We want a small folding camera quadcopter for our toy range, something a teenager carries in a coat pocket and flies in the living room or in the garden on a still day. It works with our existing 2.4 GHz handset, holds its height when you let go of the sticks, and sends a live picture to a phone; a basic picture is fine. People should still be able to see it at dusk. Plan on 100,000 a year.

Folded, it has to fit in 70 x 70 x 160 mm, and the blades mustn't stick out where they can catch on a pocket. Ready to fly it should weigh under 90 g. It runs on a single 3.7 V lithium cell, about 20 W at full throttle, and needs 6 minutes in the air. The cell gets charged outside the craft on the chargers we already sell, so kids will swap cells on the spot without tools. Folding and unfolding are by hand too, and the arms must never fold in flight at any throttle. It will be dropped: a fall from a table, 0.85 m, onto the end of one arm should leave it straight and flyable. A broken propeller should be a home repair with a small screwdriver. Expect it to live in damp garages between outings.

We do our own toy production: moulding, toolroom, die casting, sheet metal, painting and printing, sewing, electronics assembly and packing. Round us are the usual suppliers of motors, cells, springs, turned and headed parts, rubber, magnets, bearings and fasteners.

# The design

**Enough lift from something that fits a pocket**

I budget 84 g: about 17 g of shells and screws, 6 g of boards, 2 g of wires and foam, an 11 g battery, and four arms of 12 g each with their rotors. Each rotor then carries 21 g, or 0.206 N, in hover.

The ideal hover power is T^1.5/√(2ρA). A 100 mm propeller needs 0.68 W and a 50 mm one 1.36 W. Small propellers straight on the motors would be simplest, but that doubling costs the flight time. So I take 100 mm and gear it, because a 7 x 16 mm coreless motor gives 0.8 N mm at 1.3 A and the big propeller wants 2.8.

A 9-tooth pinion on a 37-tooth gear gives 4.11:1. At 85 % mesh efficiency that is 0.8 x 4.11 x 0.85 = 2.8 N mm at 39,000/4.11 = 9,500 rpm. I estimate 32 g of lift per rotor there, 1.5 times the weight in all.

**Folding four propellers without leaving them exposed**

Arms that swing flat against the sides are the usual answer. With a 48 mm body and a 17 mm motor pod on each side, that makes 82 mm, over the 70 allowed, and the blades lie outside. I fold the arms straight up instead. The hinges sit 23 mm from the centre and 15.5 mm above the floor, and the guards close into a cage round the propellers.

This fixes most heights and lengths. The spinners stand 35 mm high when open, so folded they stop 3.5 mm short of the centre line. The feet turn outward and set the folded width, 60 mm. The rotor is 65 mm from the hinge, so with the blades turned along the arms their lower ends stop at 30.5 mm, just above the canopy's 29.4. The guards end 14 mm beyond the blades. Folded height is 142 mm; open, the craft spans 228 mm.

**Keeping the arms out**

A spring detent alone is tempting. A plunger under two flats on the arm's root, pushed with 9.7 N at 1.8 mm, would give 17 N mm. That would hold a folded arm, which pulls with about 7 N mm when the craft lies on its side. But full thrust is 0.31 N x 65 mm = 20 N mm. So the spring gives 15 N, from 0.5 mm stainless wire with 10 working coils pressed in by 2.2 mm, and the detent 15 x 1.8 = 27 N mm. A fresh cell at 4.2 V can raise the thrust's pull to about 20 x (4.2/3.7)² = 26, though. The arm's own weight takes off part of that, but a detent with so little to spare is no lock for arms that must never fold.

So each arm gets a positive lock. A collar slides 4.3 mm inward and encloses both the arm and a tongue on the body. Thrust then loads the tongue with only about 2 N. A spring finger moulded into the arm's underside clicks at both ends of the collar's travel. The detent then has to hold the arm folded, and open only if its collar is forgotten.

**The fall from the table**

The craft lands at 4.1 m/s and spins away. I estimate that some 8 g act at the guard, on a stiffness of 0.56 N/mm: 4.1 x √(560 x 0.008) gives about 8.7 N. A tilted landing meets the underside where the rails turn up, 131 mm from the centre, or at worst the very tip, at 152 mm.

Where the two rails leave the pod's ring, at 92 mm, the moment is 8.7 x 39 = 339 N mm, and from the tip 8.7 x 60 = 522. Rails 3.3 mm deep would be softer and take only 8 N, but on the tip even that gives 60 MPa, and ABS yields at about 42. So guard, upper arm and lock collar are polycarbonate, which yields at about 60, and each rail is 2.2 mm wide and 3.7 mm deep there, 10.0 mm³ together. The stress is then 34 MPa, and 52 from the tip.

About the hinge the blow at the bend is 8.7 x 108 = 940 N mm, which puts some 99 N on the tongue, 9.5 mm from the pin. The tongue sees 16 MPa. The collar's lower bar sees up to 49 MPa if its ends are taken as free to turn. I estimate 23 to 44 MPa in the arm itself, depending on how well its two shells work together; a keel in the upper shell straddles a screw well in the lower one to key them. On the very tip the lever is 129 mm, which raises the bar's figure to 58 MPa and the arm's, where its slim beam begins 46 mm out, to as much as 44 x 106/85 = 55.

**Motor beside the shaft**

The motor stands upright, 6.9 mm inboard of the rotor, and its rear end hangs in the landing foot. A 20 mm can would reach 0.5 mm below the floor, so 16 mm it is.

One acetal carrier holds the motor and both rotor bushes, so the gear centres come from a single moulding that damp air hardly swells. The 1.5 mm stainless shaft runs in flanged bronze bushes with 0.2 mm end play. The gear is pressed on above, and a small acetal collar below takes the thrust. The propeller slips on, and one cross screw bears in a notch in the shaft: that is the home repair. Neighbouring rotors turn opposite ways, so there are two propeller mouldings. The motor is bought with its pinion fitted.

**Power, boards and wires**

At full power the motors draw 5.2 A and everything else 0.3 A, which is 20.4 W at 3.7 V. In hover I reckon 0.86 A per motor, 3.74 A in all, so 400 mAh lasts 6.4 minutes. Each motor is held to 2 A, so the craft never draws more than 8.3 A, under the plug's 9 and the cell's 10.

The cell lies in a bay in the belly, behind a door with two hooks and a snap latch. Its connector comes out on a short lead to be gripped. The flight board sits above the bay with the gyro, barometer, receiver and motor switches. The camera and its Wi-Fi board are a bought set under the canopy, with a window below and slots behind for air.

Four wires run in each arm, two for the motor and two for a 3 mm lamp that looks down. They pass the hinge under a 3.4 mm barrel between the arm's lugs, and a slack bow inside the body feeds the 3.2 mm that folding takes. Each arm ends in one four-pole plug.

**Tools and the order of building**

At 100,000 craft, and 400,000 arms, every plastic piece is injection moulded. Shells are ABS, which takes paint; propellers are PP; running parts are acetal. In the arms polycarbonate takes the place of ABS, for the fall; solvents and tight screws can crack it, so the arms get a paint made for polycarbonate, a solvent-free glue for the lamps, and screw holes of 1.2 mm where ABS has 1.1. The four arms' shells are identical, so one set of tools serves all. The upper body is shaped to need no slides. The lower body needs four, for the hinge pins' holes.

Each arm is finished first: motor and bushes into the carrier, carrier into the pod, shaft and gear from above, thrust collar from below, then the lamp, wires, lower shell and lock collar. The board goes into the lower body, then the springs and plungers. Each arm comes down on its plunger, slides over its tongue and takes its pin and plug. The upper body, already carrying canopy and camera, closes over the pins with four screws from below. Battery, door and propellers come last. To change an arm, undo those four screws, pull the camera's plug and the arm's, and push out the pin.

**Against the brief**

- Folded 70 x 70 x 160 mm: met, 60 x 60 x 142.
- Blades not sticking out: not fully met. Turned along the arms they lie inside the cage, but only the drive's friction keeps them there, and a blade that gets turned can poke out through the gaps of about 27 mm between neighbouring guards. A loose sewn sleeve, which isn't in the model yet, is to be packed with every craft, and pulled over the guards down to the body to close those gaps. With 1 mm of cloth and 1 mm of slack a side it measures 64 x 64 mm, inside the 70 allowed. Carried without it, a turned blade can still catch.
- Under 90 g: 84 g by estimate, of which the polycarbonate and the deeper rails take nearly 4; to be weighed.
- 3.7 V and about 20 W: met, 20.4 W.
- 6 minutes: 6.4 by calculation to an empty cell. That is thin, and to be tested; if the time falls short, the cell and its bay must grow.
- No folding in flight: met with the collars home, by the lock and not by friction. The user must push all four collars home; if one is forgotten, only the detent and the arm's weight hold that arm. The detent gives 27 N mm against full thrust's 20, but a fresh cell can raise that to about 26, so an arm with its collar open must be tested at full throttle, and the detent given a stiffer spring if it folds.
- Fall from 0.85 m: not yet shown if the craft spins away, missed if it doesn't. A blow of 8.7 N on the very tip gives 52 MPa in the rails and up to 58 in the collar's bar, of the 60 that polycarbonate bears. That is thin for an estimated blow, so guard, collar and arm need drop tests, and the collar's bar must be made deeper if it yields. If the whole craft's mass followed one guard, the peak would be 4.1 x √(560 x 0.084) = 28 N and would break it; the model has no remedy for that. Would a spare arm do for the 28 N case?
- Folding by hand: met, though the blades must first be turned along the arms. I expect 4 to 7 N to unlock a collar, to be tested. A folded guard forced inward at its tip may yield at about 10 N, and its hinge in the ABS body perhaps sooner, to be tested.
- Cell swap without tools, propeller with a screwdriver: met. The latch should open at about 5 N, to be tested. Charging on the chargers you already sell is still open: their plug, voltage and current must be checked against this cell.
- Handset, height hold, live picture, dusk: provided for by the receiver, barometer, camera set and lamps; to be tested in flight.
- Damp storage: acetal, bronze and stainless in the drives, and stainless detent springs; to be tested for the electronics, the hinge pins and the screws. Pins and screws also need a rustproof grade named in their orders.

All the tests named above, the weighing, the charger check, the rustproof grades for pins and screws and the answer about the spare arm hold up the release. So does the sleeve, which has to be drawn, tried and ready for packing.

design.py (build123d, millimetres) builds the pieces and their assembly, and ends with product, the parts list, where each made piece names the folder of its shop programs. Its other words: bodies: what moves as one, the first standing still; joins: how the copies of a body hold; joints: a tree, each at 0 in the pose drawn; after: joints that move first; holds_by: the pair that keeps a setting, or hand, or load; stops: copies that meet at the end of a range; couples: gears, screws, belts and cables; followers: pushed along until they touch; springs: their two ends; cables: drawn only; order: each copy with the way it comes from, and how far; show: about six seconds of the product at work; limbs: a latch, tab or flap that bends as part of its piece; yearly: how many are made in a year; spec: the ratings, loads, sizes and flows of such a product; turn: leaves its place by turning; drives: what moves each axis; balances: it walks, flies, swims or balances. Part 1 of 2:

FILE: design.py
"""Folding camera quadcopter: four geared rotors on arms that swing up into a cage."""

from math import acos, cos, pi, radians, sin, tan

from build123d import *

# The nose points to -y. The pieces of an arm lie along +x, so that x is the radius from the body's centre; z is the height over the floor.

ARC = "arc"  # marks the middle point of an arc in an outline
SIDES = (-1, 1)
WALL = 1
DRAFT, LEAST_DRAFT = 1, 0.6
PLAY = 0.1
BLEND = 0.3
TIGHT, SEAT_TIGHT = 0.05, 0.08  # press fits in plastic: on a knurl, and of a motor or a flanged bush in the carrier
LEAD_IN = 0.3
TOP_DOWN = (Align.CENTER, Align.CENTER, Align.MAX)
BOTTOM_UP = (Align.CENTER, Align.CENTER, Align.MIN)

# Axes
ARM_ANGLES = (225, 315, 45, 135)
CLOCKWISE = (False, True, False, True)  # two propellers of each hand, as it must have to fly
HINGE_X, HINGE_Z = 23, 15.5
FOLD = 90
ROTOR_X = 88
LOCK_TRAVEL = 4.3

# Tapping screws for plastics
SCREW_D, PILOT_D, CLEAR_D = 1.4, 1.1, 1.6
ARM_PILOT_D = 1.2  # wider, since polycarbonate can crack round a tight screw
SHORT_SCREW, LONG_SCREW = 4, 6
BOSS_D, WELL_D, WELL_BOSS_D = 3.1, 3, 5.2
SEAT = 1  # the floor under a screw's head
SPIGOT = 0.5  # a boss enters the other half this far

# Gearing
MODULE, PRESSURE_ANGLE, SHIFT, BACKLASH = 0.3, 20, 0.3, 0.1
DEDENDUM = 1.35  # modules; with the backlash it leaves 0.1 for the moulded centre distance
PINION_TEETH, GEAR_TEETH = 9, 37
RATIO = GEAR_TEETH / PINION_TEETH
MOTOR_OFFSET = MODULE * (PINION_TEETH + GEAR_TEETH) / 2
MOTOR_X = ROTOR_X - MOTOR_OFFSET
MOTOR_D, MOTOR_L, MOTOR_Z = 7, 16, 19.5  # coreless 716 motor; its front face lies against the pod's deck
MOTOR_LEDGE, CRUSH_RIDGE = 3.2, (0.5, 0.34)  # a ridge on each ledge in the foot, half width and height as crushed, clamps the can against the deck
MOTOR_SHAFT_D, MOTOR_SHAFT_L, MOTOR_NOSE_D = 1, 3.5, 2.5
PINION_Z, PINION_W, PINION_BORE, PINION_HOLE = 20.5, 2.5, 0.98, 4
GEAR_Z, GEAR_W, GEAR_HUB_D, GEAR_RIM_D = 21.2, 1.5, 3.1, 8.4
SHAFT_D, SHAFT_L, SHAFT_Z, SHAFT_POINT = 1.5, 24, 7.5, (0.3, 0.15)
SHAFT_END_D, SHAFT_END_L, SHAFT_STEP = 1.4, 3.3, 0.2  # the collar's end is thinner, so that its knurl passes the bushes
BUSH_D, BUSH_L, BUSH_FLANGE_D, BUSH_FLANGE = 3, 2, 4, 0.4
CARRIER_Z, CARRIER_TOP, CARRIER_WALL = 11.5, MOTOR_Z, 0.75
CARRIER_POST = (85.6, 2.5, 1.4)  # x, y and diameter of the guard's posts under the carrier
SHAFT_COLLAR_D, SHAFT_COLLAR_L = 3.2, 2.8
GEAR_HUB_Z, GEAR_HUB_TOP = CARRIER_TOP + BUSH_FLANGE + PLAY, 24.3

# Propeller
HUB_Z, BLADE_Z, SPINNER_TOP = 24.5, 28, 35
HUB_D, SPINNER_TIP = 5.8, 1.1
HUB_BORE, HUB_DEPTH = SHAFT_D + 0.05, SHAFT_Z + SHAFT_L - HUB_Z  # the hub slips on until the shaft's end meets the bore's floor
HUB_SCREW_D, HUB_SCREW_L, HUB_PILOT_D = 1, 2.5, 0.8
SHAFT_FLAT, SHAFT_FLAT_L = 0.5, 1.6  # from the axis; the screw's tip bears in this notch before its head can seat
HUB_SCREW_SEAT = SHAFT_FLAT + HUB_SCREW_L
TRAILING_EDGE = 0.3
AEROFOIL = ((0.015, 0.3), (0.06, 0.58), (0.15, 0.86), (0.32, 0.92), (0.55, 0.85), (0.8, 0.62), (0.92, 0.38), (1, 0))  # share of the chord from the nose, share of the thickness
BLADE = (  # radius, chord, pitch angle, thickness, camber
    (1.5, 4.8, 38, 1.6, 0.05), (7, 6.8, 31, 1.4, 0.15), (13, 9.6, 24, 1.3, 0.35), (20, 11.6, 19, 1.2, 0.5), (27, 12, 15, 1.2, 0.5),
    (34, 11.4, 13, 1.2, 0.45), (41, 9.8, 11.5, 1.1, 0.35), (46, 7.6, 10.5, 1, 0.25), (48.8, 4.8, 10, 0.9, 0.15), (50, 2, 10, 0.8, 0.05))

# Upper arm
SEAM_Z = 11.5
RAIL_Z, RAIL_TOP = 7.5, 10.2
SEAM = ((26, SEAM_Z), (74, SEAM_Z), (78.5, 11.2, ARC), (83, RAIL_TOP), (93.5, RAIL_TOP), (94.5, 9.1), (99, 9.1))  # x, z
ROOT_HALF, ROOT_TOP, LUG, ROOT_WALL = 3.8, 18.5, 1.5, 1.2
CAM_R, CAM_CORNER = 2.8, 1  # the lugs' two flats and the corner between them
PIN_D, PIN_L, PIN_HOLE, EYE_HOLE = 1.5, 12, 1.7, 1.55  # dowel pin ISO 2338: it slips through the body's eyes, the detent spring holds it there, and the cheeks shut it in
KNUCKLE_D, KNUCKLE_WEB = 3.4, (HINGE_X + 0.6, HINGE_X + 1.7)  # the barrel between the lugs, round which the leads bend, and its web to the roof
BLOCK_X, BULGE_X, BEAM_X = 30.5, 38.5, 46
BLOCK, BEAM = (4.8, 18.1, 19), (3.3, 14.3, 15.8)  # half width, shoulder, crown
ARM_ROWS = ((BLOCK_X, *BLOCK), (BULGE_X - PLAY, *BLOCK), (BULGE_X, 5.6, 18.3, 20.3), (41.5, 5.5, 17.3, 19.8), (BEAM_X, *BEAM), (76, *BEAM))
ARM_ROOM_ROWS = ((BLOCK_X + 1.2, *BLOCK), (40.5, *BLOCK), (BEAM_X - 0.5, *BEAM), (78, *BEAM))
FLANGE_HALF, FLANGE_TOP = 3.8, 12.4
FLANGE = ((76, 4.8), (65, 4.8), (61, FLANGE_HALF), (BEAM_X - 1.5, FLANGE_HALF))  # in plan
KEEL_Z, KEEL_HALF = 10.3, 1.2
FINGER_STOP = ((35.2, 8.4), (39, 8.2))  # x, z: the keel's foot backs the lock's spring finger when a thumb presses it
KEEL = ((32, 12.7), (34.3, 12.7), *FINGER_STOP, (41.5, KEEL_Z), (56.8, KEEL_Z), (56.9, 11.8), (62.3, 11.8), (62.4, KEEL_Z), (65.6, KEEL_Z), (65.8, 13.9), (71.5, 13.9), (72.5, 15.2),
        (45.5, 15.2), (40.5, 18.3), (32, 18.3))  # it straddles the guard's screw well, which keys the two shells together
BEAM_GROOVES, GROOVE_W, GROOVE_DEPTH = (52, 57.5), 0.9, 0.25
GUSSET, GUSSET_HALF = ((66.5, 15.2), (74, 15.2), (75.5, 21), (74.6, 21), (73, 19)), 1.5
POD_RIB = ((70.8, 12.6), (73.6, 12.6), (76.6, 21.6), (75.2, 21.6))
KNUCKLE_RIB = ((26.4, 18), (30.2, 18), (30.15, 19.45), (29.2, 19.45), (27.2, 18.9))  # its end is the lock collar's inner stop
RIB_HALF, POD_RIB_Y, KNUCKLE_RIB_Y = 0.5, 2.5, 1.1
POD_TOP = 23
POD_ROWS = ((9, 8.7, 71.4, 3.9), (12.5, 8.6, 72.4, 3.75), (16, 8.3, 73.5, 3.55), (19.5, 7.85, 74.8, 3.35), (POD_TOP, 7.2, 76.2, 3.1))  # z, radius, inner end's x and half width
POD_CREASE = 115  # degrees from the outer end to where the bell meets the flat flanks
POD_DECK = 1  # floor and rim of the gear well
BLISTER_X, BLISTER_D, BLISTER_TOP = 95.7, 3.4, 12
BOSS_RIB = ((93.7, 12.2), (96.1, 12.2), (95.8, 16), (95.1, 19.9), (93.7, 19.9))
ARM_SCREWS = ((30.8, 10.9), (59.6, 10), (92.9, 10))  # x, height of the head's seat

# Guard: its inner end, which covers the arm from below
GUARD_X, STEP_X = 63.5, 34.2
TONGUE_Z, TONGUE_TOP = 6.5, 9.6
COVER_Z = 8.8
COVER_ROWS = (  # x, half width at the seam and at the bottom, bottom
    (26.5, ROOT_HALF, 3.7, TONGUE_TOP), (BLOCK_X - PLAY, ROOT_HALF, 3.7, TONGUE_TOP), (BLOCK_X, BLOCK[0], 4.7, TONGUE_TOP), (STEP_X, BLOCK[0], 4.7, TONGUE_TOP),
    (STEP_X + PLAY, BLOCK[0], 4.55, TONGUE_Z), (BULGE_X - PLAY, BLOCK[0], 4.55, TONGUE_Z), (BULGE_X, 5.6, 4.6, TONGUE_Z), (41.5, 5.5, 4.2, 7.4),
    (BEAM_X, FLANGE_HALF, 3.2, COVER_Z), (GUARD_X + 0.5, FLANGE_HALF, 3.2, COVER_Z))
COVER_FLOOR = 10
COVER_ROOM_ROWS = ((25.5, 2.7, 2.6, 10.7), (35.2, 2.7, 2.6, 10.7), (35.4, 3.7, 3.5, 7.5), (38.5, 3.7, 3.5, 7.5), (41.5, 3.7, 3.3, 8.5), (BEAM_X, 2.7, 2.5, COVER_FLOOR), (GUARD_X + 1.5, 2.7, 2.5, COVER_FLOOR))
WELL_WEB = (1.8, 2.9)  # half sizes: it joins each screw well fully to the channel's walls
COVER_NOTCHES, NOTCH_W, NOTCH_DEPTH = (51.5, 55.8), 2.2, 0.2
FINGER_HALF, FINGER_SLOT, FINGER_TIP, FINGER_ROOT = 1.5, 1, 33.65, 45.5
FINGER_GROOVE, FINGER_GROOVE_HALF = ((40.4, 4), (47.4, 4), (47.4, 8.1), (43.3, 8.1), (40.4, 5.8)), 0.45
FINGER_PIVOT, FINGER_BEND = (44.5, 8.4), 4.2  # x, z; degrees
TOOTH_Z = 5.8  # its flank slopes 25 degrees toward the locked collar, and 55 toward the parked one
FINGER = ((FINGER_TIP, 7.5), (FINGER_TIP, 6.45), (35.05, TOOTH_Z), (35.15, TOOTH_Z), (35.65, 6.5), (38.6, 6.5), (38.7, 4.6), (39.6, 4.6), (43.5, 7.8), (49, 7.8),
          (49.5, 9.6), (46.5, 9.6), (45.5, 9.4), (42.5, 9), (39, 7.7))

# Guard: yoke, motor cover, foot and rails
YOKE_X, KINK_X, TIP_X, TIP_Z = 72, 131, 152, 26.5
GUARD_HALF, GUARD_TOP, RAIL_W, RAIL_FOOT_W = 9.5, 12, 2.3, 2.1
RAIL_ROOT = ((83, RAIL_Z + 0.2), (88, 6.5), (97, 6.5), (118, 7.2), (KINK_X, RAIL_Z))  # x, bottom: deepest where a knock on the tip bends it most
RAIL_ROWS = ((KINK_X, RAIL_Z, RAIL_TOP), (136, 9.8, 12.6), (141, 13.1, 16.2), (146, 17.5, 21), (149.5, 21.3, 25), (151.7, 24.2, 26.3))  # x, bottom, top
CROSSBAR = ((149.6, 24.8), (150.1, TIP_Z), (TIP_X, TIP_Z), (TIP_X, 24.3), (150.7, 23.8))
RAIL_PIPS, PIP = (104, 129), (1.2, 0.3)  # x; diameter and height
YOKE = ((GUARD_X, 5), (YOKE_X, 6.3), (82.5, GUARD_HALF), (92, GUARD_HALF))
PAN = ((YOKE_X, 3.8), (80, 7), (85, 7.1), (93.5, 5.8), (95.4, 2.8))
PAN_Z, PAN_SLOPE = 5.6, 20
GUARD_ROOM = ((GUARD_X + WALL, 3.6), (72.5, 3.6), (84.5, 6.8), (91.5, 6.6), (94.6, 2.6))
PAN_ROOM = ((74.5, 2.9), (80.4, 5.3), (85, 5.4), (91.5, 4.5))
FOOT_D, FOOT_HALF, FOOT_WINDOW = 9.3, 3.9, (4.8, 9.8)
LAMP_X, LAMP_Z, LAMP_D, LAMP_L, LAMP_FLANGE_D, LAMP_PITCH = 68.5, 11.4, 3, 3.9, 3.8, 2.54  # 3 mm LED

# Lock collar
LOCK_X, LOCK_W = 30.3, 3.8
LOCK_OUTSIDE = ((6.1, 4), (6.1, 9.4), (7.1, 12.3, ARC), (6.4, 15.2), (6.4, 18), (5.4, 19.5), (0, 20.8, ARC))
LOCK_BORE = ((BLOCK[0] + 0.15, TONGUE_Z - PLAY), (BLOCK[0] + 0.15, SEAM_Z), (BLOCK[0], BLOCK[1] + PLAY), (0, BLOCK[2] + PLAY, ARC))
LOCK_LEAD_IN, LOCK_RAMP = (0.4, 0.15), (0.55, 0.26)  # length and drop at the bar's two edges: for the tongue, and for the finger's tooth
LOCK_PANELS, LOCK_RECESS = ((0, 5, 9.8, 0.8), (0, 19.9, 4.4, 0.7), (-6, 12.3, 0.9, 3.2), (6, 12.3, 0.9, 3.2)), 0.4  # y, z, width, height

# Body
BELLY_Z, SPLIT_Z, LOBE_TOP, SHOULDER_Z, DECK_Z = 2.3, 6.5, 12.8, 15.5, 19.5
FLOOR, BODY_WALL = 1.2, 1.1
FLOOR_Z, CEILING_Z = BELLY_Z + FLOOR, DECK_Z - BODY_WALL
LOBE_X, LOBE_R, LOBE_SLOPE = 22, 8.5, 43
WAIST, BASE, NOSE = (19.5, 11), (12.7, 23.2), (10, 24)  # half sizes in plan
BASE_TOP = 14.5
BELLY_INSET, BELLY_DRAFT, LIP_H = 0.7, 3, 1
BELLY_GROOVES, BELLY_GROOVE = (-73, -56, 56, 73), (0.6, 0.5)  # degrees round each lobe from its arm; half depth and half width
NOSE_SEAM_X, NOSE_SEAM, NOSE_BAND_Z = 7.5, 0.3, 4.6
HUMP = ((7.7, -23.1), (7.7, -21), (13.7, -15), (13.7, 15), (7.7, 21), (6, 23.9))
CHEEK = ((18.5, 10), (28.2, 10), (28, 12.6), (25.7, 17.5), (18.7, 17.5))
CHEEK_HALF, SLOT_HALF, SADDLE_HALF = 7.3, ROOT_HALF + 0.2, PIN_L / 2 + PLAY
STOP_X = HINGE_X - (ROOT_TOP - HINGE_Z)  # the folded arm's back lies here
STOP_BLOCK = ((12.5, 14), (STOP_X + PLAY, 14), (STOP_X, DECK_Z - 0.2), (12.5, DECK_Z - 0.2))
EYE_R, LIP_Z = 1.9, 11
SADDLE = ((20.7, 3), (HINGE_X - EYE_R, HINGE_Z), (HINGE_X, HINGE_Z + EYE_R, ARC), (HINGE_X + EYE_R, HINGE_Z), (HINGE_X + EYE_R + PLAY, LIP_Z), (LOCK_X - PLAY, LIP_Z), (LOCK_X, 3))
SADDLE_WEB = (1.6, 0.45)  # half sizes: it joins each saddle fully to the lobe's wall
TONGUE_X, TONGUE_HALF, TONGUE_TAPER = 33.5, 4.5, 20  # the lock collar slides over it; its underside tapers for the last millimetre
TONGUE = ((29, TONGUE_Z), (TONGUE_X - 1, TONGUE_Z), (TONGUE_X, TONGUE_Z + tan(radians(TONGUE_TAPER))), (TONGUE_X - 0.05, TONGUE_TOP - 0.4), (TONGUE_X - 0.5, TONGUE_TOP), (29, TONGUE_TOP))
TONGUE_WEB = ((27.6, 3), (LOCK_X - 0.2, 3), (LOCK_X - 0.3, TONGUE_TOP), (27.8, TONGUE_TOP))
HINGE_SLOT = ((13, 5), (32, 5), (31, DECK_Z + 1), (STOP_X, DECK_Z + 1), (STOP_X, 17.5), (13.3, 17.5))  # runs in under the stop as a way for the leads
SADDLE_ROOM = ((19.8, 5), (31.5, 5), (31, LIP_Z + PLAY), (HINGE_X + EYE_R + 0.3, LIP_Z + PLAY), (HINGE_X + EYE_R + 0.15, 18), (20.4, 18))
LOBE_END = ((26.6, 5), (31.5, 5), (31, LIP_Z + PLAY), (26.7, LIP_Z + PLAY))  # the lobe's wall ends square
SIDE_BLOCK, SIDE_HALF = ((9, SPLIT_Z), (20.7, SPLIT_Z), (20.5, 14), (15.4, 20.7), (9, 19)), 4.2
SIDE_GROOVES = (-1.7, 1.7)
VENT = ((13.8, 13), (18.2, 13), (18, 15.6), (13.9, 18))
SPINE_HALF, SPINE_FRONT, SPINE_BACK, SPINE_TOP, SPINE_WALL, SPINE_BEVEL = 10, -18, 9.5, 24.8, 2.4, 1.5
DECK_WINDOW, SPINE_VENT = (6, 4.5), (1.8, 20.8)  # half sizes; width and sill: air rises under the Wi-Fi board and leaves at the back
HORN = ((SPINE_BACK - 1, 19), (16.2, 19), (16, 23.6), (SPINE_BACK - 1, 24.3))  # y, z
HORN_X = (5.4, 9.6)
TAIL_FIN = ((15, 19), (21.4, 19), (21.2, 20), (15, 23.6))
STRUT, STRUT_Y = ((9, 19), (13.4, 19), (10, 23.4), (9, 23.4)), 12.2
FIN_HALF, HORN_POCKET = 0.7, (1.1, 1.9)
BODY_SCREW = (15.7, 8, 7.5)  # x, y, height of the head's seat

# Hinge detent
PLUNGER_D, PLUNGER_L, PLUNGER_BAR, PLUNGER_TRAVEL = 4.4, 6, 1.2, 1  # long enough to stand guided on its free spring
PLUNGER_NOSE = 0.8  # the arm's lugs come down on it and press the spring home
PLUNGER_TOP = HINGE_Z - CAM_R
GUIDE_D, GUIDE_BORE, GUIDE_TOP = 6.8, 4.7, PLUNGER_TOP - PLUNGER_BAR - PLUNGER_TRAVEL
GUIDE_RIB = ((HINGE_X - 1.1, 3), (HINGE_X + 1.1, 3), (HINGE_X + 1, GUIDE_TOP), (HINGE_X - 1, GUIDE_TOP))
SPRING_D, SPRING_WIRE, SPRING_COILS, SPRING_FREE = 2.5, 0.5, 10, 10.2  # working coils; 15 N on the cams' flats: 27 N mm against full thrust's 20, should a lock collar be forgotten
SPRING_FITTED = PLUNGER_TOP - PLUNGER_BAR - FLOOR_Z

# Canopy and camera
SHIELD_Y, CANOPY_BACK, LENS_Z = -25.3, 2.6, 18
SHIELD = ((0, 7.4), (3, 8.1, ARC), (4.6, 10.2), (5.3, 11.8), (7.6, 13.2), (7.7, 11.7), (9, 11.7), (8.7, 25.4), (8.1, 26.3), (0, 29.4, ARC))  # x, z
SHIELD_GROOVE, SHIELD_RECESS = (6.9, 19.5, 1.3, 11), 0.35  # x, z, width, height; depth
ROOF_HALF, ROOF_TOP = 8.5, 29.1
CANOPY_VENTS, CANOPY_VENT = (-3.4, 0, 3.4), (2.2, 1.8)  # x; width and height: the Wi-Fi board's warm air leaves at the back
JOWL, JOWL_HALF = ((-24.4, BASE_TOP), (-22.6, BASE_TOP), (-21.2, 16.2), (-21.1, DECK_Z + PLAY), (-18.7, DECK_Z + PLAY), (-18.6, 25.4), (-24.4, 25.4)), 8.7  # y, z
BEZEL_D, BEZEL_FLANGE, BEZEL_CORNER = 10.6, 11.6, 2
BEZEL_RIB, BEZEL_CHEEK = ((-24.4, 14.7), (-23.3, 14.7), (-23.1, 26), (-24.4, 26)), (2.5, 2)  # y, z; half width and length
BARREL_D, BARREL_L, LENS_D = 7, 3.2, 5.4
BEZEL_Y, BARREL_SEAT = -22.7, 2.8
SENSOR, NOTCH_HALF = (8, 8, 2.4), 3
VIDEO_BOARD, VIDEO_Y, VIDEO_Z = (14, 19.4, 0.8), -8, 20.3
VIDEO_SCREWS, VIDEO_CAN, VIDEO_TOP = (-15, -1), (10, 9, 1.6), VIDEO_Z + VIDEO_BOARD[2]

# Battery, board and switch
CELL, CELL_Y, CELL_PAD = (20, 34, 8), 3.6, (16, 26, 1)
CELL_STOP = CELL_Y - CELL[1] / 2 - 0.4  # the ribs in front of the cell leave room for the longest pouch
BAY, BAY_TOP, BAY_ROOM = (10.6, 20.8), 12.2, 0.2
BAY_ROOF = BAY_TOP + WALL
DOOR, DOOR_WING = (11, 21.5), (14.3, 5.4)
DOOR_TAB_Y, DOOR_TAB_W, DOOR_TAB_L = 3.6, 2.6, 1.1
LATCH_X, LATCH_HALF, LATCH_BARB = 16.2, 3, 0.5  # the edge of the body's lip, and how far the barb lies on it
LATCH_Z, LATCH_ROOM_TOP, NAIL_NICK = FLOOR_Z + WALL + PLAY, 10.6, (1.5, 1.1)
LATCH = ((DOOR[0] - 0.5, BELLY_Z), (DOOR[0] - 0.5, FLOOR_Z), (11.75, FLOOR_Z), (11.85, 8.8), (13.45, 10.4, ARC), (15, 9.15), (15.65, 6.4), (LATCH_X + LATCH_BARB, LATCH_Z + 0.25),
         (LATCH_X + LATCH_BARB, LATCH_Z), (LATCH_X - PLAY, LATCH_Z), (16.05, BELLY_Z), (15.05, BELLY_Z), (14.95, LATCH_Z), (14, 8.9), (13.45, 9.4, ARC), (12.85, 8.8), (12.8, BELLY_Z))  # a hairpin spring, 5 N at the nail
DOOR_SLOT, DOOR_SLOT_PITCH, DOOR_SLOTS = (10, 1.2), 3.5, 7
BOARD_Z, BOARD_T = 14.6, 0.8
BOARD_TOP = BOARD_Z + BOARD_T
BOARD = ((5, -19.4), (12, -12.4), (12, -2.4), (16.4, -2.4), (16.4, 2.4), (12, 2.4), (12, 12.4), (4, 20.4), (4, 22.6))
BOARD_SCREW_X, BOARD_HOLE = 14.2, 1.6
BOARD_POSTS, BOARD_POST_D = ((4.9, -5.9), (10.8, -5.9), (4.9, 5.9), (10.8, 5.9), (2.8, 18)), 1.4  # on each side, under the sockets and the switch
ARM_SOCKET_AT, ARM_SOCKET, ARM_PLUG, ARM_PITCH = (8.2, 5.9), (6.6, 4.5, 1.5), (5.4, 4, 1.15), 1.2
SWITCH_Y, SWITCH, SWITCH_LEVER, SWITCH_TRAVEL, SWITCH_PITCH = 17.8, (3.7, 8.5, 3.5), (1.5, 2, 5), 2, 2.5
POWER_AT, POWER_SOCKET, POWER_PITCH, POWER_GRIP = (-5.5, -17.65), (6, 4.4, 7), 2, 3  # the pair lies across the bay, in front of the cell
POWER_Z, POWER_LUG = FLOOR_Z + POWER_SOCKET[1] / 2, 1
POWER_LEAD_D, POWER_PAD_X, POWER_PAD_Y = 1.2, 3.6, (-15, -17.5)
LEAD_WINDOW, CLEAT = (4.5, 3.1, -5, -17.5), (0.6, 3.2, 0.8, -16.2)  # half sizes and middle
VIDEO_SOCKET_Y, VIDEO_SOCKET = 6, (6, 2.9, 4.3)
PLUG_GRIP, PAD_CORNER = 1.6, 1
BAROMETER, PAD = (7.8, 0), (5, 5, 2.5)
ANTENNA_PAD, ANTENNA_X, ANTENNA_Z = (-10.9, -11.8), -17.8, 10


def figure(points, place):
    """A flat face through points (u, v), which place() sets in space."""
    spots, edges, k = [Vector(place(*p[:2])) for p in (*points, points[0])], [], 0
    while k < len(points):
        arc = ARC in points[(k + 1) % len(points)]
        edges.append(Edge.make_three_point_arc(*spots[k:k + 3]) if arc else Edge.make_line(*spots[k:k + 2]))
        k += 1 + arc
    return Face(Wire(edges))


def about_u(half):
    """An outline from its half on one side of the first axis."""
    return (*half, *((u, -v, *arc) for u, v, *arc in reversed(half) if v))


def about_v(half):
    """An outline from its half on one side of the second axis."""
    return (*half, *((-u, v, *arc) for u, v, *arc in reversed(half) if u))


def oblong(half_u, half_v, u=0, v=0):
    return (u - half_u, v - half_v), (u + half_u, v - half_v), (u + half_u, v + half_v), (u - half_u, v + half_v)


def plan(points, z, way=1):
    """A level face that looks up (1) or down (-1)."""
    face = figure(points, lambda x, y: (x, y, z))
    return face if face.normal_at().Z * way > 0 else -face


def disc(x, y, z, diameter, way=1):
    return Face(Wire.make_circle(diameter / 2, Plane((x, y, z), z_dir=(0, 0, way))))


def flanks(points, half, base, y=0, draft=DRAFT):
    """The two side faces of a rib with the outline (x, z), which is 2 * half thick at the height base and thinner above."""
    return [figure(points, lambda x, z: (x, y + s * (half - (z - base) * tan(radians(draft))), z)) for s in SIDES]


def fore_flanks(points, half, base, x=0, draft=DRAFT):
    """The same for a rib that runs along y."""
    return [face.rotate(Axis.Z, 90) for face in flanks(points, half, base, -x, draft)]


def at_corners(part):
    return [part.rotate(Axis.Z, angle) for angle in ARM_ANGLES]


def polar(radius, angle, x=0):
    return x + radius * cos(radians(angle)), radius * sin(radians(angle))


# ---------------------------------------------------------------- arm


def arch(x, half, shoulder, crown, inset=0):
    """A section of the upper arm, leaning outward by the draft."""
    foot, lean = SEAM_Z - 1.5 - inset, tan(radians(DRAFT))
    side = [(half - inset - (z - SEAM_Z) * 2 * lean, z) for z in (foot, shoulder - inset / 2)]
    return figure(about_v((*side, (0, crown - inset, ARC))), lambda y, z: (x + (z - SEAM_Z) * lean, y, z))


def bell(z, radius, inner_x, inner_half, inset=0):
    """A level section of the pod."""
    return plan(about_u(((inner_x + inset, inner_half - 0.7 * inset), polar(radius - inset, POD_CREASE, ROTOR_X), (ROTOR_X + radius - inset, 0, ARC))), z)


def lug_outline():
    back, low, corner = HINGE_X - CAM_R, HINGE_Z - CAM_R, CAM_CORNER * (1 - cos(pi / 4))
    return ((BLOCK_X + 1, SEAM_Z), (BLOCK_X + 1, ROOT_TOP), (HINGE_X + 1.5, ROOT_TOP), (HINGE_X, HINGE_Z + CAM_R),
            (HINGE_X - CAM_R * cos(pi / 4), HINGE_Z + CAM_R * sin(pi / 4), ARC), (back, HINGE_Z), (back, low + CAM_CORNER),
            (back + corner, low + corner, ARC), (back + CAM_CORNER, low), (HINGE_X + 3.2, low), (HINGE_X + 3.5, SEAM_Z))


def under(line, reach=40):
    """All that lies under a line of points (x, z)."""
    with BuildPart() as space:
        extrude(figure((*line, (line[-1][0], -reach), (line[0][0], -reach)), lambda x, z: (x, 0, z)), amount=reach, both=True)
    return space.part


def lug_gap():
    """The gap between the lugs above the pin's axis, over the knuckle's barrel."""
    r, (web, _) = KNUCKLE_D / 2, KNUCKLE_WEB
    rise = (r ** 2 - (web - HINGE_X) ** 2) ** 0.5
    outline = ((HINGE_X - 4, HINGE_Z), (HINGE_X - r, HINGE_Z), (HINGE_X, HINGE_Z + r, ARC), (web, HINGE_Z + rise), (web + 0.05, ROOT_TOP + 1), (HINGE_X - 4, ROOT_TOP + 1))
    with BuildPart() as gap:
        loft(flanks(outline, ROOT_HALF - LUG - (HINGE_Z - SEAM_Z) * tan(radians(DRAFT)), HINGE_Z, draft=-DRAFT))
    return gap.part


def arm_room(wall):
    """The hollow of the upper arm: the gap between the lugs under the barrel, the wire channel and the inside of the pod."""
    half, r = ROOT_HALF - LUG * wall / WALL, KNUCKLE_D / 2
    under_barrel = ((HINGE_X - 4, 9), (BLOCK_X + 2.6, 9), (BLOCK_X + 2.4, ROOT_TOP - wall), (KNUCKLE_WEB[1] + 0.05, ROOT_TOP - wall),
                    (HINGE_X + r, HINGE_Z), (HINGE_X, HINGE_Z - r, ARC), (HINGE_X - r, HINGE_Z), (HINGE_X - 4, HINGE_Z))
    with BuildPart() as room:
        loft([arch(*row, wall) for row in ARM_ROOM_ROWS], ruled=True)
        loft(flanks(under_barrel, half, SEAM_Z))
        loft(flanks(((HINGE_X + 5.3, 9), (BLOCK_X + 2.6, 9), (BLOCK_X + 2.4, ROOT_TOP - wall), (HINGE_X + 5.5, ROOT_TOP - wall)), ROOT_HALF - ROOT_WALL * wall / WALL, SEAM_Z))
        with BuildPart():
            loft([bell(*row, wall) for row in POD_ROWS])
            split(bisect_by=Plane.XY.offset(CARRIER_TOP + (WALL - wall) * POD_DECK), keep=Keep.BOTTOM)
    return room.part


def pin_way(diameter, half):
    """A hole for the hinge pin through a width of 2 * half, with a lead-in on the side that the pin comes from."""
    r = diameter / 2
    profile = ((0, -half - 1), (r, -half - 1), (r, half - LEAD_IN - PLAY), (r + LEAD_IN, half - PLAY), (r + LEAD_IN, half + 1), (0, half + 1))
    with BuildPart() as way:
        revolve(figure(profile, lambda x, y: (HINGE_X + x, y, HINGE_Z)), Axis((HINGE_X, 0, HINGE_Z), (0, 1, 0)))
    return way.part


def make_upper_arm():
    well_z = CARRIER_TOP + POD_DECK
    with BuildPart() as arm:
        loft([bell(*row) for row in POD_ROWS])
        with BuildPart() as blister:
            extrude(disc(BLISTER_X, 0, POD_ROWS[0][0], BLISTER_D), amount=BLISTER_TOP + BLISTER_D / 2 - POD_ROWS[0][0], taper=DRAFT)
            fillet(blister.edges().sort_by(Axis.Z)[-1], 0.4 * BLISTER_D)
        loft([arch(*row) for row in ARM_ROWS], ruled=True)
        for x in BEAM_GROOVES:
            with BuildPart(mode=Mode.SUBTRACT):
                extrude(plan(oblong(GROOVE_W / 2, 5, x), FLANGE_TOP - 0.2), amount=5, taper=-DRAFT)
                loft([arch(x + s, *BEAM, GROOVE_DEPTH) for s in SIDES], mode=Mode.SUBTRACT)
        extrude(plan(about_u(FLANGE), SEAM_Z - 1), amount=FLANGE_TOP - SEAM_Z + 1, taper=DRAFT)
        loft(flanks(GUSSET, GUSSET_HALF, BEAM[2]))
        for s in SIDES:
            loft(flanks(POD_RIB, RIB_HALF, BEAM[2], s * POD_RIB_Y))
        extrude(figure((*SEAM, (SEAM[-1][0], 0), (SEAM[0][0], 0)), lambda x, z: (x, 0, z)), amount=GUARD_HALF, both=True, mode=Mode.SUBTRACT)
        # knuckle, with the two cam lugs
        loft(flanks(lug_outline(), ROOT_HALF, SEAM_Z))
        for s in SIDES:
            loft(flanks(KNUCKLE_RIB, RIB_HALF, ROOT_TOP, s * KNUCKLE_RIB_Y))
        add([arm_room(WALL), lug_gap()], mode=Mode.SUBTRACT)
        add(pin_way(PIN_HOLE, ROOT_HALF), mode=Mode.SUBTRACT)
        # screw bosses
        for (x, seat), top in zip(ARM_SCREWS, (ROOT_TOP - 0.5, BEAM[2] - 0.6, CARRIER_TOP + 0.4)):
            extrude(disc(x, 0, top, BOSS_D, -1), amount=top - seat - SEAT, taper=LEAST_DRAFT)
        loft(flanks(BOSS_RIB, RIB_HALF, BOSS_RIB[0][1], draft=-DRAFT))
        loft(flanks(KEEL, KEEL_HALF, SEAM_Z, draft=-LEAST_DRAFT))
        for x, seat in ARM_SCREWS:
            with Locations((x, 0, seat)):
                Cylinder(ARM_PILOT_D / 2, SHORT_SCREW + 0.6, align=BOTTOM_UP, mode=Mode.SUBTRACT)
        # gear well, with a hole for the pinion and one that locates the upper bush
        extrude(bell(*POD_ROWS[-1], POD_DECK).translate((0, 0, 0.1)), amount=POD_TOP + 0.1 - well_z, dir=(0, 0, -1), mode=Mode.SUBTRACT)
        for x, d in ((MOTOR_X, PINION_HOLE), (ROTOR_X, BUSH_FLANGE_D + PLAY)):
            with Locations((x, 0, CARRIER_TOP)):
                Cylinder(d / 2, POD_DECK, align=BOTTOM_UP, mode=Mode.SUBTRACT)
    return arm.part


def trough(x, half, bottom_half, bottom, top=SEAM_Z):
    """A section of the guard's inner end."""
    return figure(about_v(((half, top), (bottom_half, bottom))), lambda y, z: (x, y, z))


def screw_well(x, y, seat, bottom):
    """What a screw's head, its shank and the other half's boss take out of a well."""
    with BuildPart() as well:
        extrude(disc(x, y, bottom, WELL_D + 0.1), amount=seat - bottom, taper=LEAST_DRAFT)
        extrude(disc(x, y, seat, CLEAR_D), amount=SEAT)
        extrude(disc(x, y, seat + SEAT, BOSS_D + PLAY), amount=SPIGOT + 0.2)
    return well.part


def finger_slot():
    """The opening in the guard's floor in which the lock's spring finger lies."""
    start = FINGER_TIP - 0.25
    with BuildPart() as slot:
        extrude(plan(oblong((FINGER_ROOT - start) / 2, FINGER_HALF + FINGER_SLOT, (FINGER_ROOT + start) / 2), SEAM_Z + 1, -1), amount=SEAM_Z + 1 - 6)
    return slot.part


def cover_room():
    with BuildPart() as room:
        loft([trough(*row, SEAM_Z + 0.5) for row in COVER_ROOM_ROWS], ruled=True)
    return room.part


def arm_cover():
    """The guard's inner end, before it is hollowed."""
    _, half, bottom_half, bottom = COVER_ROWS[-1]
    with BuildPart() as cover:
        loft([trough(*row) for row in COVER_ROWS], ruled=True)
        for x in COVER_NOTCHES:
            with BuildPart(mode=Mode.SUBTRACT):
                extrude(plan(oblong(NOTCH_W / 2, 5, x), COVER_Z), amount=SEAM_Z - COVER_Z, taper=3 * DRAFT)
                loft([trough(x + s * NOTCH_W, half - NOTCH_DEPTH, bottom_half - NOTCH_DEPTH, bottom + NOTCH_DEPTH) for s in SIDES], mode=Mode.SUBTRACT)
    return cover.part


def rail_section(x, bottom, top, side):
    y = side * (GUARD_HALF - RAIL_W / 2)
    return figure(((y - RAIL_FOOT_W / 2, bottom), (y + RAIL_FOOT_W / 2, bottom), (y + RAIL_W / 2, top), (y - RAIL_W / 2, top)), lambda v, z: (x, v, z))


def guard_room():
    """The hollow of channel, yoke and pan, the motor's seat, and the shaft through the foot's sides in which the motor leads turn round."""
    top = GUARD_TOP
    with BuildPart() as room:
        extrude(plan(about_u(GUARD_ROOM), top, -1), amount=top - RAIL_Z - WALL, taper=DRAFT)
        add(under(((GUARD_X, COVER_FLOOR), (GUARD_X + 2, COVER_FLOOR), (YOKE_X + 1.5, RAIL_Z + WALL))), mode=Mode.SUBTRACT)
        add(cover_room())
        extrude(plan(about_u(PAN_ROOM), RAIL_Z + WALL, -1), amount=RAIL_Z - PAN_Z, taper=DRAFT)
        extrude(disc(MOTOR_X, 0, RAIL_Z, MOTOR_D + 0.3, -1), amount=RAIL_Z - MOTOR_LEDGE, taper=DRAFT)
        extrude(plan(oblong(FOOT_WINDOW[0] / 2, FOOT_WINDOW[1] / 2, MOTOR_X), WALL), amount=RAIL_Z, taper=-DRAFT)
    return room.part


def make_guard():
    """The arm's whole lower shell: channel with the lock's finger, yoke, motor cover, foot and rails."""
    top = GUARD_TOP
    with BuildPart() as guard:
        # yoke and ring under the pod, cut to the seam
        extrude(plan(about_u(YOKE), top, -1), amount=top - RAIL_Z, taper=2 * DRAFT)
        add(under(((GUARD_X - 1, COVER_Z), (GUARD_X + 0.5, COVER_Z), (YOKE_X, RAIL_Z))), mode=Mode.SUBTRACT)
        extrude(disc(ROTOR_X, 0, top, 2 * POD_ROWS[0][1], -1), amount=top - RAIL_Z, taper=4 * DRAFT)
        add(under(SEAM), mode=Mode.INTERSECT)
        extrude(plan(about_u(PAN), RAIL_Z, -1), amount=RAIL_Z - PAN_Z, taper=PAN_SLOPE)
        with BuildPart() as foot:
            extrude(disc(MOTOR_X, 0, PAN_Z, FOOT_D, -1), amount=PAN_Z, taper=DRAFT)
            fillet(foot.edges().sort_by(Axis.Z)[0], 2 * BLEND)
            extrude(plan(oblong(FOOT_D, FOOT_HALF, MOTOR_X), 0), amount=PAN_Z, taper=-DRAFT, mode=Mode.INTERSECT)
        for s in SIDES:
            loft([rail_section(x, bottom, RAIL_TOP, s) for x, bottom in RAIL_ROOT], ruled=True)
            loft([rail_section(*row, s) for row in RAIL_ROWS])
            for x in RAIL_PIPS:
                extrude(disc(x, s * (GUARD_HALF - RAIL_W / 2), RAIL_TOP, PIP[0]), amount=PIP[1], taper=30)
        loft(flanks(CROSSBAR, GUARD_HALF + 0.05, TIP_Z, draft=-DRAFT))
        add(arm_cover())
        add(guard_room(), mode=Mode.SUBTRACT)
        # spring finger: its tooth clicks behind the collar at both ends of the travel
        add(finger_slot(), mode=Mode.SUBTRACT)
        loft(flanks(FINGER, FINGER_HALF, COVER_Z, draft=-DRAFT))
        loft(flanks(FINGER_GROOVE, FINGER_GROOVE_HALF, TONGUE_Z), mode=Mode.SUBTRACT)
        # posts that hold the carrier up, and ridges that hold the motor up
        x, y, d = CARRIER_POST
        for s in SIDES:
            extrude(disc(x, s * y, PAN_Z + 0.5, d + 0.2), amount=CARRIER_Z - PAN_Z - 0.5, taper=DRAFT)
            extrude(plan(oblong(0.7, CRUSH_RIDGE[0], MOTOR_X + s * (MOTOR_D / 2 - 0.25)), MOTOR_LEDGE), amount=CRUSH_RIDGE[1], taper=45)
        # lamp sleeve
        extrude(disc(LAMP_X, 0, COVER_Z, LAMP_D + 2 * WALL + 0.3), amount=LAMP_Z - COVER_Z, taper=DRAFT)
        extrude(disc(LAMP_X, 0, RAIL_Z, LAMP_D + 0.4), amount=1.4, mode=Mode.SUBTRACT)
        extrude(disc(LAMP_X, 0, RAIL_Z, LAMP_D + PLAY), amount=LAMP_Z - RAIL_Z, mode=Mode.SUBTRACT)
        # screw wells
        for x, seat in ARM_SCREWS[:2]:
            extrude(disc(x, 0, TONGUE_TOP + 0.2, WELL_BOSS_D), amount=seat + SEAT + SPIGOT - TONGUE_TOP - 0.2, taper=DRAFT)
            extrude(plan(oblong(*WELL_WEB, x), COVER_FLOOR), amount=SEAM_Z - COVER_FLOOR, taper=DRAFT)
            add(screw_well(x, 0, seat, COVER_Z - 0.2), mode=Mode.SUBTRACT)
        x, seat = ARM_SCREWS[-1]
        for height, way in ((seat + SEAT + SPIGOT - RAIL_Z, 1), (RAIL_Z - PAN_Z, -1)):
            extrude(disc(x, 0, RAIL_Z, WELL_BOSS_D, way), amount=height, taper=LEAST_DRAFT)
        add(screw_well(x, 0, seat, PAN_Z - 0.2), mode=Mode.SUBTRACT)
    return guard.part


def make_lock_collar():
    across = lambda points, x: figure(about_v(points), lambda y, z: (x, y, z))
    bar = LOCK_BORE[0][1]
    with BuildPart() as collar:
        extrude(across(LOCK_OUTSIDE, LOCK_X), amount=LOCK_W, dir=(1, 0, 0))
        fillet(collar.edges().filter_by(Axis.X).filter_by(lambda edge: edge.center().Z < bar or edge.center().Z > BLOCK[1] - 1), 2 * BLEND)
        fillet(collar.faces().sort_by(Axis.X)[0].edges(), BLEND)
        extrude(across(LOCK_BORE, LOCK_X), amount=LOCK_W, dir=(1, 0, 0), mode=Mode.SUBTRACT)
        for x, way, (length, drop) in ((LOCK_X, 1, LOCK_LEAD_IN), (LOCK_X + LOCK_W, -1, LOCK_RAMP)):
            loft(flanks(((x, bar), (x + way * length, bar), (x, bar - drop)), LOCK_BORE[0][0], bar, draft=0), mode=Mode.SUBTRACT)
        # pocket in which the tooth parks the collar
        (low_x, _), (high_x, _) = ((x - LOCK_TRAVEL, z) for x, z in FINGER[3:5])
        loft(flanks(((LOCK_X, bar), (high_x, bar), (low_x, TOOTH_Z - PLAY), (LOCK_X, TOOTH_Z - PLAY)), FINGER_HALF + 0.3, bar, draft=0), mode=Mode.SUBTRACT)
        # shallow panels in both faces
        for x, way, panels in ((LOCK_X, 1, LOCK_PANELS[1:]), (LOCK_X + LOCK_W, -1, LOCK_PANELS)):
            with BuildSketch(Plane.YZ.offset(x)):
                for y, z, width, height in panels:
                    with Locations((y, z)):
                        RectangleRounded(width, height, 0.3)
            extrude(amount=way * LOCK_RECESS, mode=Mode.SUBTRACT)
    return collar.part


# ---------------------------------------------------------------- rotor drive


def toothed(teeth, shift, backlash):
    """The outline of an involute gear, with a tooth toward -x."""
    pitch, angle = MODULE * teeth / 2, radians(PRESSURE_ANGLE)
    base, tip, root = pitch * cos(angle), pitch + MODULE * (1 + shift), pitch - MODULE * (DEDENDUM - shift)
    involute = lambda a: tan(a) - a
    half = lambda r: (MODULE * (pi / 2 + 2 * shift * tan(angle)) - backlash) / (2 * pitch) + involute(angle) - involute(acos(min(base / r, 1)))
    start = max(base, root)
    flank = [(root,)] * (root < base) + [(start,), ((start + tip) / 2, ARC), (tip,)]
    points = [(*polar(r, 180 + 360 * k / teeth + s * half(r) * 180 / pi), *arc) for k in range(teeth) for s in SIDES for r, *arc in flank[::-s]]
    return plan(points, 0)


def make_main_gear():
    low, high = GEAR_HUB_Z - GEAR_Z, GEAR_HUB_TOP - GEAR_Z
    with BuildPart() as gear:
        extrude(toothed(GEAR_TEETH, -SHIFT, BACKLASH), amount=GEAR_W)
        extrude(disc(0, 0, 0, GEAR_RIM_D), amount=GEAR_W - WALL, taper=10, mode=Mode.SUBTRACT)
        extrude(disc(0, 0, GEAR_W - 0.5, GEAR_HUB_D), amount=high - GEAR_W + 0.5, taper=DRAFT)
        extrude(disc(0, 0, GEAR_W - 0.5, GEAR_HUB_D, -1), amount=GEAR_W - 0.5 - low, taper=DRAFT)
        with Locations((0, 0, low)):
            Cylinder((SHAFT_D - TIGHT) / 2, high - low, align=BOTTOM_UP, mode=Mode.SUBTRACT)
            Cone(0.9, 0.7, 0.3, align=BOTTOM_UP, mode=Mode.SUBTRACT)
    return gear.part


def shaft_profile():
    r, end, (long, deep) = SHAFT_D / 2, SHAFT_END_D / 2, SHAFT_POINT
    return (0, 0), (end - deep, 0), (end, long), (end, SHAFT_END_L), (r, SHAFT_END_L + SHAFT_STEP), (r, SHAFT_L - long), (r - deep, SHAFT_L), (0, SHAFT_L)


def shaft_blank():
    with BuildPart() as blank:
        revolve(figure(shaft_profile(), lambda x, z: (x, 0, z)), Axis.Z)
    return blank.part


def make_rotor_shaft():  # knurled under collar and gear
    with BuildPart() as shaft:
        add(shaft_blank())
        with Locations((SHAFT_FLAT + SHAFT_D / 2, 0, BLADE_Z - SHAFT_Z)):
            Box(SHAFT_D, SHAFT_D, SHAFT_FLAT_L, mode=Mode.SUBTRACT)
    return shaft.part


def make_shaft_collar():
    with BuildPart() as collar:
        extrude(disc(0, 0, SHAFT_COLLAR_L, SHAFT_COLLAR_D, -1), amount=SHAFT_COLLAR_L, taper=DRAFT)
        Cylinder((SHAFT_END_D - TIGHT) / 2, SHAFT_COLLAR_L, align=BOTTOM_UP, mode=Mode.SUBTRACT)
        with Locations((0, 0, SHAFT_COLLAR_L)):
            Cone(0.65, 0.9, 0.3, align=TOP_DOWN, mode=Mode.SUBTRACT)
    return collar.part


def make_drive_carrier():
    height, big, small = CARRIER_TOP - CARRIER_Z, MOTOR_D / 2 + CARRIER_WALL, BUSH_D / 2 + WALL
    turn = acos((big - small) / MOTOR_OFFSET) * 180 / pi
    with BuildPart() as carrier:
        extrude(plan(((*polar(big, turn, -MOTOR_OFFSET),), (-MOTOR_OFFSET - big, 0, ARC), polar(big, -turn, -MOTOR_OFFSET), polar(small, -turn), (small, 0, ARC), polar(small, turn)), 0), amount=height, taper=LEAST_DRAFT)
        with Locations((-MOTOR_OFFSET, 0)):
            Cylinder((MOTOR_D - SEAT_TIGHT) / 2, height, align=BOTTOM_UP, mode=Mode.SUBTRACT)
            Cone(MOTOR_D / 2 + 0.15, MOTOR_D / 2 - 0.1, 0.6, align=BOTTOM_UP, mode=Mode.SUBTRACT)
        Cylinder(BUSH_D / 2 - 0.3, height, align=BOTTOM_UP, mode=Mode.SUBTRACT)
        for z, way in ((0, 1), (height, -1)):
            extrude(disc(0, 0, z, BUSH_D - SEAT_TIGHT, way), amount=BUSH_L, mode=Mode.SUBTRACT)
            extrude(disc(0, 0, z, BUSH_D + 0.25, way), amount=0.3, taper=30, mode=Mode.SUBTRACT)
    return carrier.part


def blade_section(radius, chord, pitch, thickness, camber, hand):
    """A cambered aerofoil with a round nose, on the blade along +y; hand is 1 if it turns anticlockwise."""
    slope = radians(pitch)

    def skin(along, share, side):
        half = (thickness * share + TRAILING_EDGE * along) / 2 / cos(slope)
        return hand * chord * (along - 0.5) * cos(slope), radius, BLADE_Z - HUB_Z + chord * (0.5 - along) * sin(slope) + 4 * camber * along * (1 - along) + side * half

    points = [*(skin(*row, 1) for row in reversed(AEROFOIL)), skin(0, 0, 0), *(skin(*row, -1) for row in AEROFOIL)]
    steps = [side * along ** 0.5 for side, rows in ((-1, reversed(AEROFOIL)), (0, [(0, 0)]), (1, AEROFOIL)) for along, _ in rows]
    return Face(Wire([Edge.make_spline(points, parameters=steps), Edge.make_line(points[-1], points[0])]))


def propeller(hand):
    mid, r = BLADE_Z - HUB_Z, HUB_D / 2
    tip = lambda angle: polar(SPINNER_TIP, angle, SPINNER_TOP - HUB_Z - SPINNER_TIP)[::-1]
    with BuildPart() as rotor:
        # hub and spinner
        revolve(figure(((0, 0), (r - 0.7, 0), (r - 0.1, 0.9), (r, mid), (r - 0.05, mid + 2), (r - 0.65, mid + 4.3, ARC), tip(55), (*tip(30), ARC), tip(0)), lambda x, z: (x, 0, z)), Axis.Z)
        with BuildPart(mode=Mode.PRIVATE) as blade:
            loft([blade_section(*row, hand) for row in BLADE])
        with PolarLocations(0, 2):
            add(blade.part)
        Cylinder(HUB_BORE / 2, HUB_DEPTH, align=BOTTOM_UP, mode=Mode.SUBTRACT)
        Cone(HUB_BORE / 2 + LEAD_IN, HUB_BORE / 2, LEAD_IN, align=BOTTOM_UP, mode=Mode.SUBTRACT)
        # hole of the cross screw
        with Locations(Location((0, 0, mid), (0, 90, 0))):
            Cylinder(HUB_PILOT_D / 2, HUB_D, align=BOTTOM_UP, mode=Mode.SUBTRACT)
    return rotor.part


def make_anticlockwise_propeller():
    return propeller(1)


def make_clockwise_propeller():
    return propeller(-1)


# ---------------------------------------------------------------- body


def footprint(inset, z, way=1):
    """The faces whose union is the body's plan: waist, base and four lobes."""
    return [*(plan(oblong(x - inset, y - inset), z, way) for x, y in (WAIST, BASE)), *(disc(*polar(LOBE_X, a), z, 2 * (LOBE_R - inset), way) for a in ARM_ANGLES)]

def hinge_tower():
    """One corner of the lower body: two eyes for the hinge pin, the plunger's guide and the tongue."""
    with BuildPart() as tower:
        for s in SIDES:
            loft(flanks(SADDLE, (SADDLE_HALF - SLOT_HALF) / 2, LIP_Z, s * (SADDLE_HALF + SLOT_HALF) / 2, LEAST_DRAFT))
            extrude(plan(oblong(*SADDLE_WEB, LOBE_X, s * SADDLE_HALF), FLOOR_Z), amount=SPLIT_Z + LIP_H - FLOOR_Z, taper=DRAFT)
        add(pin_way(EYE_HOLE, SADDLE_HALF), mode=Mode.SUBTRACT)
        extrude(disc(HINGE_X, 0, BELLY_Z + 0.5, GUIDE_D), amount=GUIDE_TOP - BELLY_Z - 0.5, taper=LEAST_DRAFT)
        loft(flanks(GUIDE_RIB, SLOT_HALF + WALL, LIP_Z))
        loft(flanks(TONGUE_WEB, SLOT_HALF + WALL, LIP_Z))
        with BuildPart(mode=Mode.SUBTRACT):  # under the split it stays inside the lobe
            extrude(disc(LOBE_X, 0, SPLIT_Z, 30, -1), amount=SPLIT_Z)
            extrude(disc(LOBE_X, 0, SPLIT_Z, 2 * (LOBE_R - BELLY_INSET - 0.5), -1), amount=SPLIT_Z, taper=BELLY_DRAFT, mode=Mode.SUBTRACT)
        loft(flanks(TONGUE, TONGUE_HALF, TONGUE_Z))
        extrude(disc(HINGE_X, 0, GUIDE_TOP, GUIDE_BORE, -1), amount=PLUNGER_L + 0.2, taper=LEAST_DRAFT, mode=Mode.SUBTRACT)
    return tower.part


def belly_grooves():
    """The upright grooves round one lobe of the lower body."""
    with BuildPart() as grooves:
        groove = extrude(plan(oblong(*BELLY_GROOVE, LOBE_R - BELLY_INSET), BELLY_Z), amount=SPLIT_Z - BELLY_Z - 0.6, taper=DRAFT, mode=Mode.PRIVATE)
        with Locations(*[Location((LOBE_X, 0), angle) for angle in BELLY_GROOVES]):
            add(groove)
    return grooves.part


def door_outline(gap):
    (x, y), (wing_x, wing_y) = ((u + gap, v + gap) for u, v in (DOOR, DOOR_WING))
    return about_u(((x, y - 1), (x - 1, y), (1 - x, y), (-x, y - 1), (-x, wing_y + 2), (-wing_x, wing_y)))


def bay_room():
    """The battery bay, the door's recess, and the window of its latch with a nick for the nail."""
    inner, half = BAY[0] + WALL, LATCH_HALF + 0.3
    with BuildPart() as bay:
        extrude(plan(oblong(*BAY), FLOOR_Z), amount=BAY_TOP - FLOOR_Z, taper=LEAST_DRAFT)
        extrude(plan(door_outline(PLAY), FLOOR_Z, -1), amount=FLOOR + 0.5)
        extrude(plan(oblong((LATCH_X - inner) / 2, half, (LATCH_X + inner) / 2), BELLY_Z), amount=LATCH_ROOM_TOP - BELLY_Z, taper=LEAST_DRAFT)
        extrude(plan(oblong(1, half, DOOR[0]), BELLY_Z), amount=FLOOR)
        extrude(plan(oblong(NAIL_NICK[0], half, LATCH_X), BELLY_Z), amount=NAIL_NICK[1], taper=5 * DRAFT)
        for s in SIDES:  # two ribs keep the cell off the connector
            extrude(plan(oblong(1.5, 0.6, s * BAY[0], CELL_STOP - 0.6), BAY_TOP, -1), amount=BAY_TOP - FLOOR_Z - 1, taper=LEAST_DRAFT, mode=Mode.SUBTRACT)
        # the connector's pocket: a rib beyond each end, and one above with a lug toward the cell
        x, y = POWER_AT
        for rib in ((0.6, 1.5, x - 0.75, -BAY[1]), (0.6, 1.5, x + POWER_SOCKET[2] + POWER_GRIP + 0.75, -BAY[1])):
            extrude(plan(oblong(*rib), BAY_TOP, -1), amount=BAY_TOP - FLOOR_Z - 0.5, taper=LEAST_DRAFT, mode=Mode.SUBTRACT)
        for rib, lug in (((0.6, 3.6, CLEAT[2], y), 0), ((0.6, 0.4, CLEAT[2], CELL_STOP - 0.4), POWER_LUG)):
            extrude(plan(oblong(*rib), BAY_TOP, -1), amount=BAY_TOP - FLOOR_Z - POWER_SOCKET[1] - 0.15 + lug, taper=LEAST_DRAFT, mode=Mode.SUBTRACT)
    return bay.part


def belly_room():
    inset, top = BODY_WALL + PLAY + WALL, SPLIT_Z + LIP_H
    with BuildPart() as room:
        for face in (plan(oblong(WAIST[0] - inset, WAIST[1]), top, -1), *footprint(inset, top, -1)[2:]):
            extrude(face, amount=SPLIT_Z + LIP_H - FLOOR_Z, taper=DRAFT)
    return room.part


def make_lower_body():
    screw_x, screw_y, seat = BODY_SCREW
    with BuildPart() as body:
        for face in (*footprint(BELLY_INSET, SPLIT_Z, -1), plan(oblong(NOSE[0], NOSE[1] - PLAY), SPLIT_Z, -1)):
            with BuildPart() as pan:
                extrude(face, amount=SPLIT_Z - BELLY_Z, taper=BELLY_DRAFT)
                fillet(pan.faces().sort_by(Axis.Z)[0].edges(), 2 * BLEND)
        for face in footprint(BODY_WALL + PLAY, SPLIT_Z):  # the lip that locates the upper body
            extrude(face, amount=LIP_H, taper=2 * DRAFT)
        add([belly_room(), *at_corners(belly_grooves())], mode=Mode.SUBTRACT)
        # the nose's panel: a seam on each side and a sunk band below
        extrude(plan(oblong(NOSE_SEAM_X, 2 * NOSE_SEAM, 0, -NOSE[1]), BELLY_Z), amount=NOSE_BAND_Z - BELLY_Z, taper=DRAFT, mode=Mode.SUBTRACT)
        for s in SIDES:
            extrude(plan(oblong(NOSE_SEAM, 2 * NOSE_SEAM, s * NOSE_SEAM_X, -NOSE[1]), BELLY_Z), amount=SPLIT_Z - BELLY_Z, taper=LEAST_DRAFT, mode=Mode.SUBTRACT)
        # battery bay, with the flange that the door lies on
        extrude(plan(oblong(BAY[0] + BODY_WALL, BAY[1] + BODY_WALL), FLOOR_Z), amount=BAY_ROOF - FLOOR_Z, taper=LEAST_DRAFT)
        extrude(plan(oblong(WAIST[0] - 1.5, DOOR_WING[1] + 2.6), FLOOR_Z), amount=WALL)
        add(at_corners(hinge_tower()))
        for angle in ARM_ANGLES:
            extrude(disc(*polar(HINGE_X, angle), SPLIT_Z + 0.1, SPRING_D + 0.4, -1), amount=SPLIT_Z + 0.1 - FLOOR_Z, taper=DRAFT, mode=Mode.SUBTRACT)
        for s in SIDES:  # posts for the board, tied to the bay
            extrude(disc(s * BOARD_SCREW_X, 0, FLOOR_Z, BOSS_D + 0.4), amount=BOARD_Z - FLOOR_Z, taper=LEAST_DRAFT)
            extrude(plan(oblong(1.1, 1, s * (BAY[0] + 1.6)), FLOOR_Z), amount=BAY_ROOF - FLOOR_Z, taper=LEAST_DRAFT)
            extrude(disc(s * BOARD_SCREW_X, 0, BOARD_Z, PILOT_D, -1), amount=SHORT_SCREW, mode=Mode.SUBTRACT)
            for x, y in BOARD_POSTS:
                extrude(disc(s * x, y, BAY_ROOF, BOARD_POST_D), amount=BOARD_Z - BAY_ROOF, taper=DRAFT)
            for t in SIDES:
                extrude(disc(s * screw_x, t * screw_y, FLOOR_Z - 0.5, WELL_BOSS_D + 0.1), amount=seat + SEAT + SPIGOT - FLOOR_Z + 0.5, taper=LEAST_DRAFT)
                add(screw_well(s * screw_x, t * screw_y, seat, BELLY_Z), mode=Mode.SUBTRACT)
        # a cleat carries the board's nose and grips the battery leads, which go down through a window
        extrude(plan(oblong(*CLEAT), BAY_ROOF), amount=BOARD_Z - BAY_ROOF, taper=DRAFT)
        with Locations(*[(CLEAT[2], y, BAY_ROOF) for y in POWER_PAD_Y]):
            Box(2, POWER_LEAD_D - TIGHT, BOARD_Z - BAY_ROOF, align=BOTTOM_UP, mode=Mode.SUBTRACT)
        extrude(plan(oblong(*LEAD_WINDOW), BAY_TOP), amount=WALL, mode=Mode.SUBTRACT)
        add(bay_room(), mode=Mode.SUBTRACT)
        with Locations(*[(-DOOR_WING[0] + 0.5, s * DOOR_TAB_Y, FLOOR_Z) for s in SIDES]):  # windows for the door's tabs
            Box(2 * DOOR_TAB_L + 1.6, DOOR_TAB_W + 0.4, WALL, align=BOTTOM_UP, mode=Mode.SUBTRACT)
    return body.part


def make_battery_door():
    x, top = -DOOR_WING[0], FLOOR_Z + WALL
    tab = ((x, FLOOR_Z - 0.2), (x + 1.3, FLOOR_Z - 0.2), (x + 1.3, top - 0.6), (x + 0.7, top), (x - DOOR_TAB_L + 0.3, top), (x - DOOR_TAB_L, top - 0.3),
           (x - DOOR_TAB_L, FLOOR_Z + 0.3), (x - 0.6, FLOOR_Z + PLAY), (x, FLOOR_Z + PLAY))
    with BuildPart() as door:
        extrude(plan(door_outline(0), BELLY_Z), amount=FLOOR)
        chamfer(door.edges().group_by(Axis.X)[0].sort_by(Axis.Z)[0], 0.5)
        for s in SIDES:
            loft(flanks(tab, DOOR_TAB_W / 2, FLOOR_Z, s * DOOR_TAB_Y, 0))
        loft(flanks(LATCH, LATCH_HALF, FLOOR_Z))
        with Locations((0, 0, BELLY_Z)), GridLocations(0, DOOR_SLOT_PITCH, 1, DOOR_SLOTS):  # cooling slots
            Box(*DOOR_SLOT, FLOOR, align=BOTTOM_UP, mode=Mode.SUBTRACT)
    return door.part
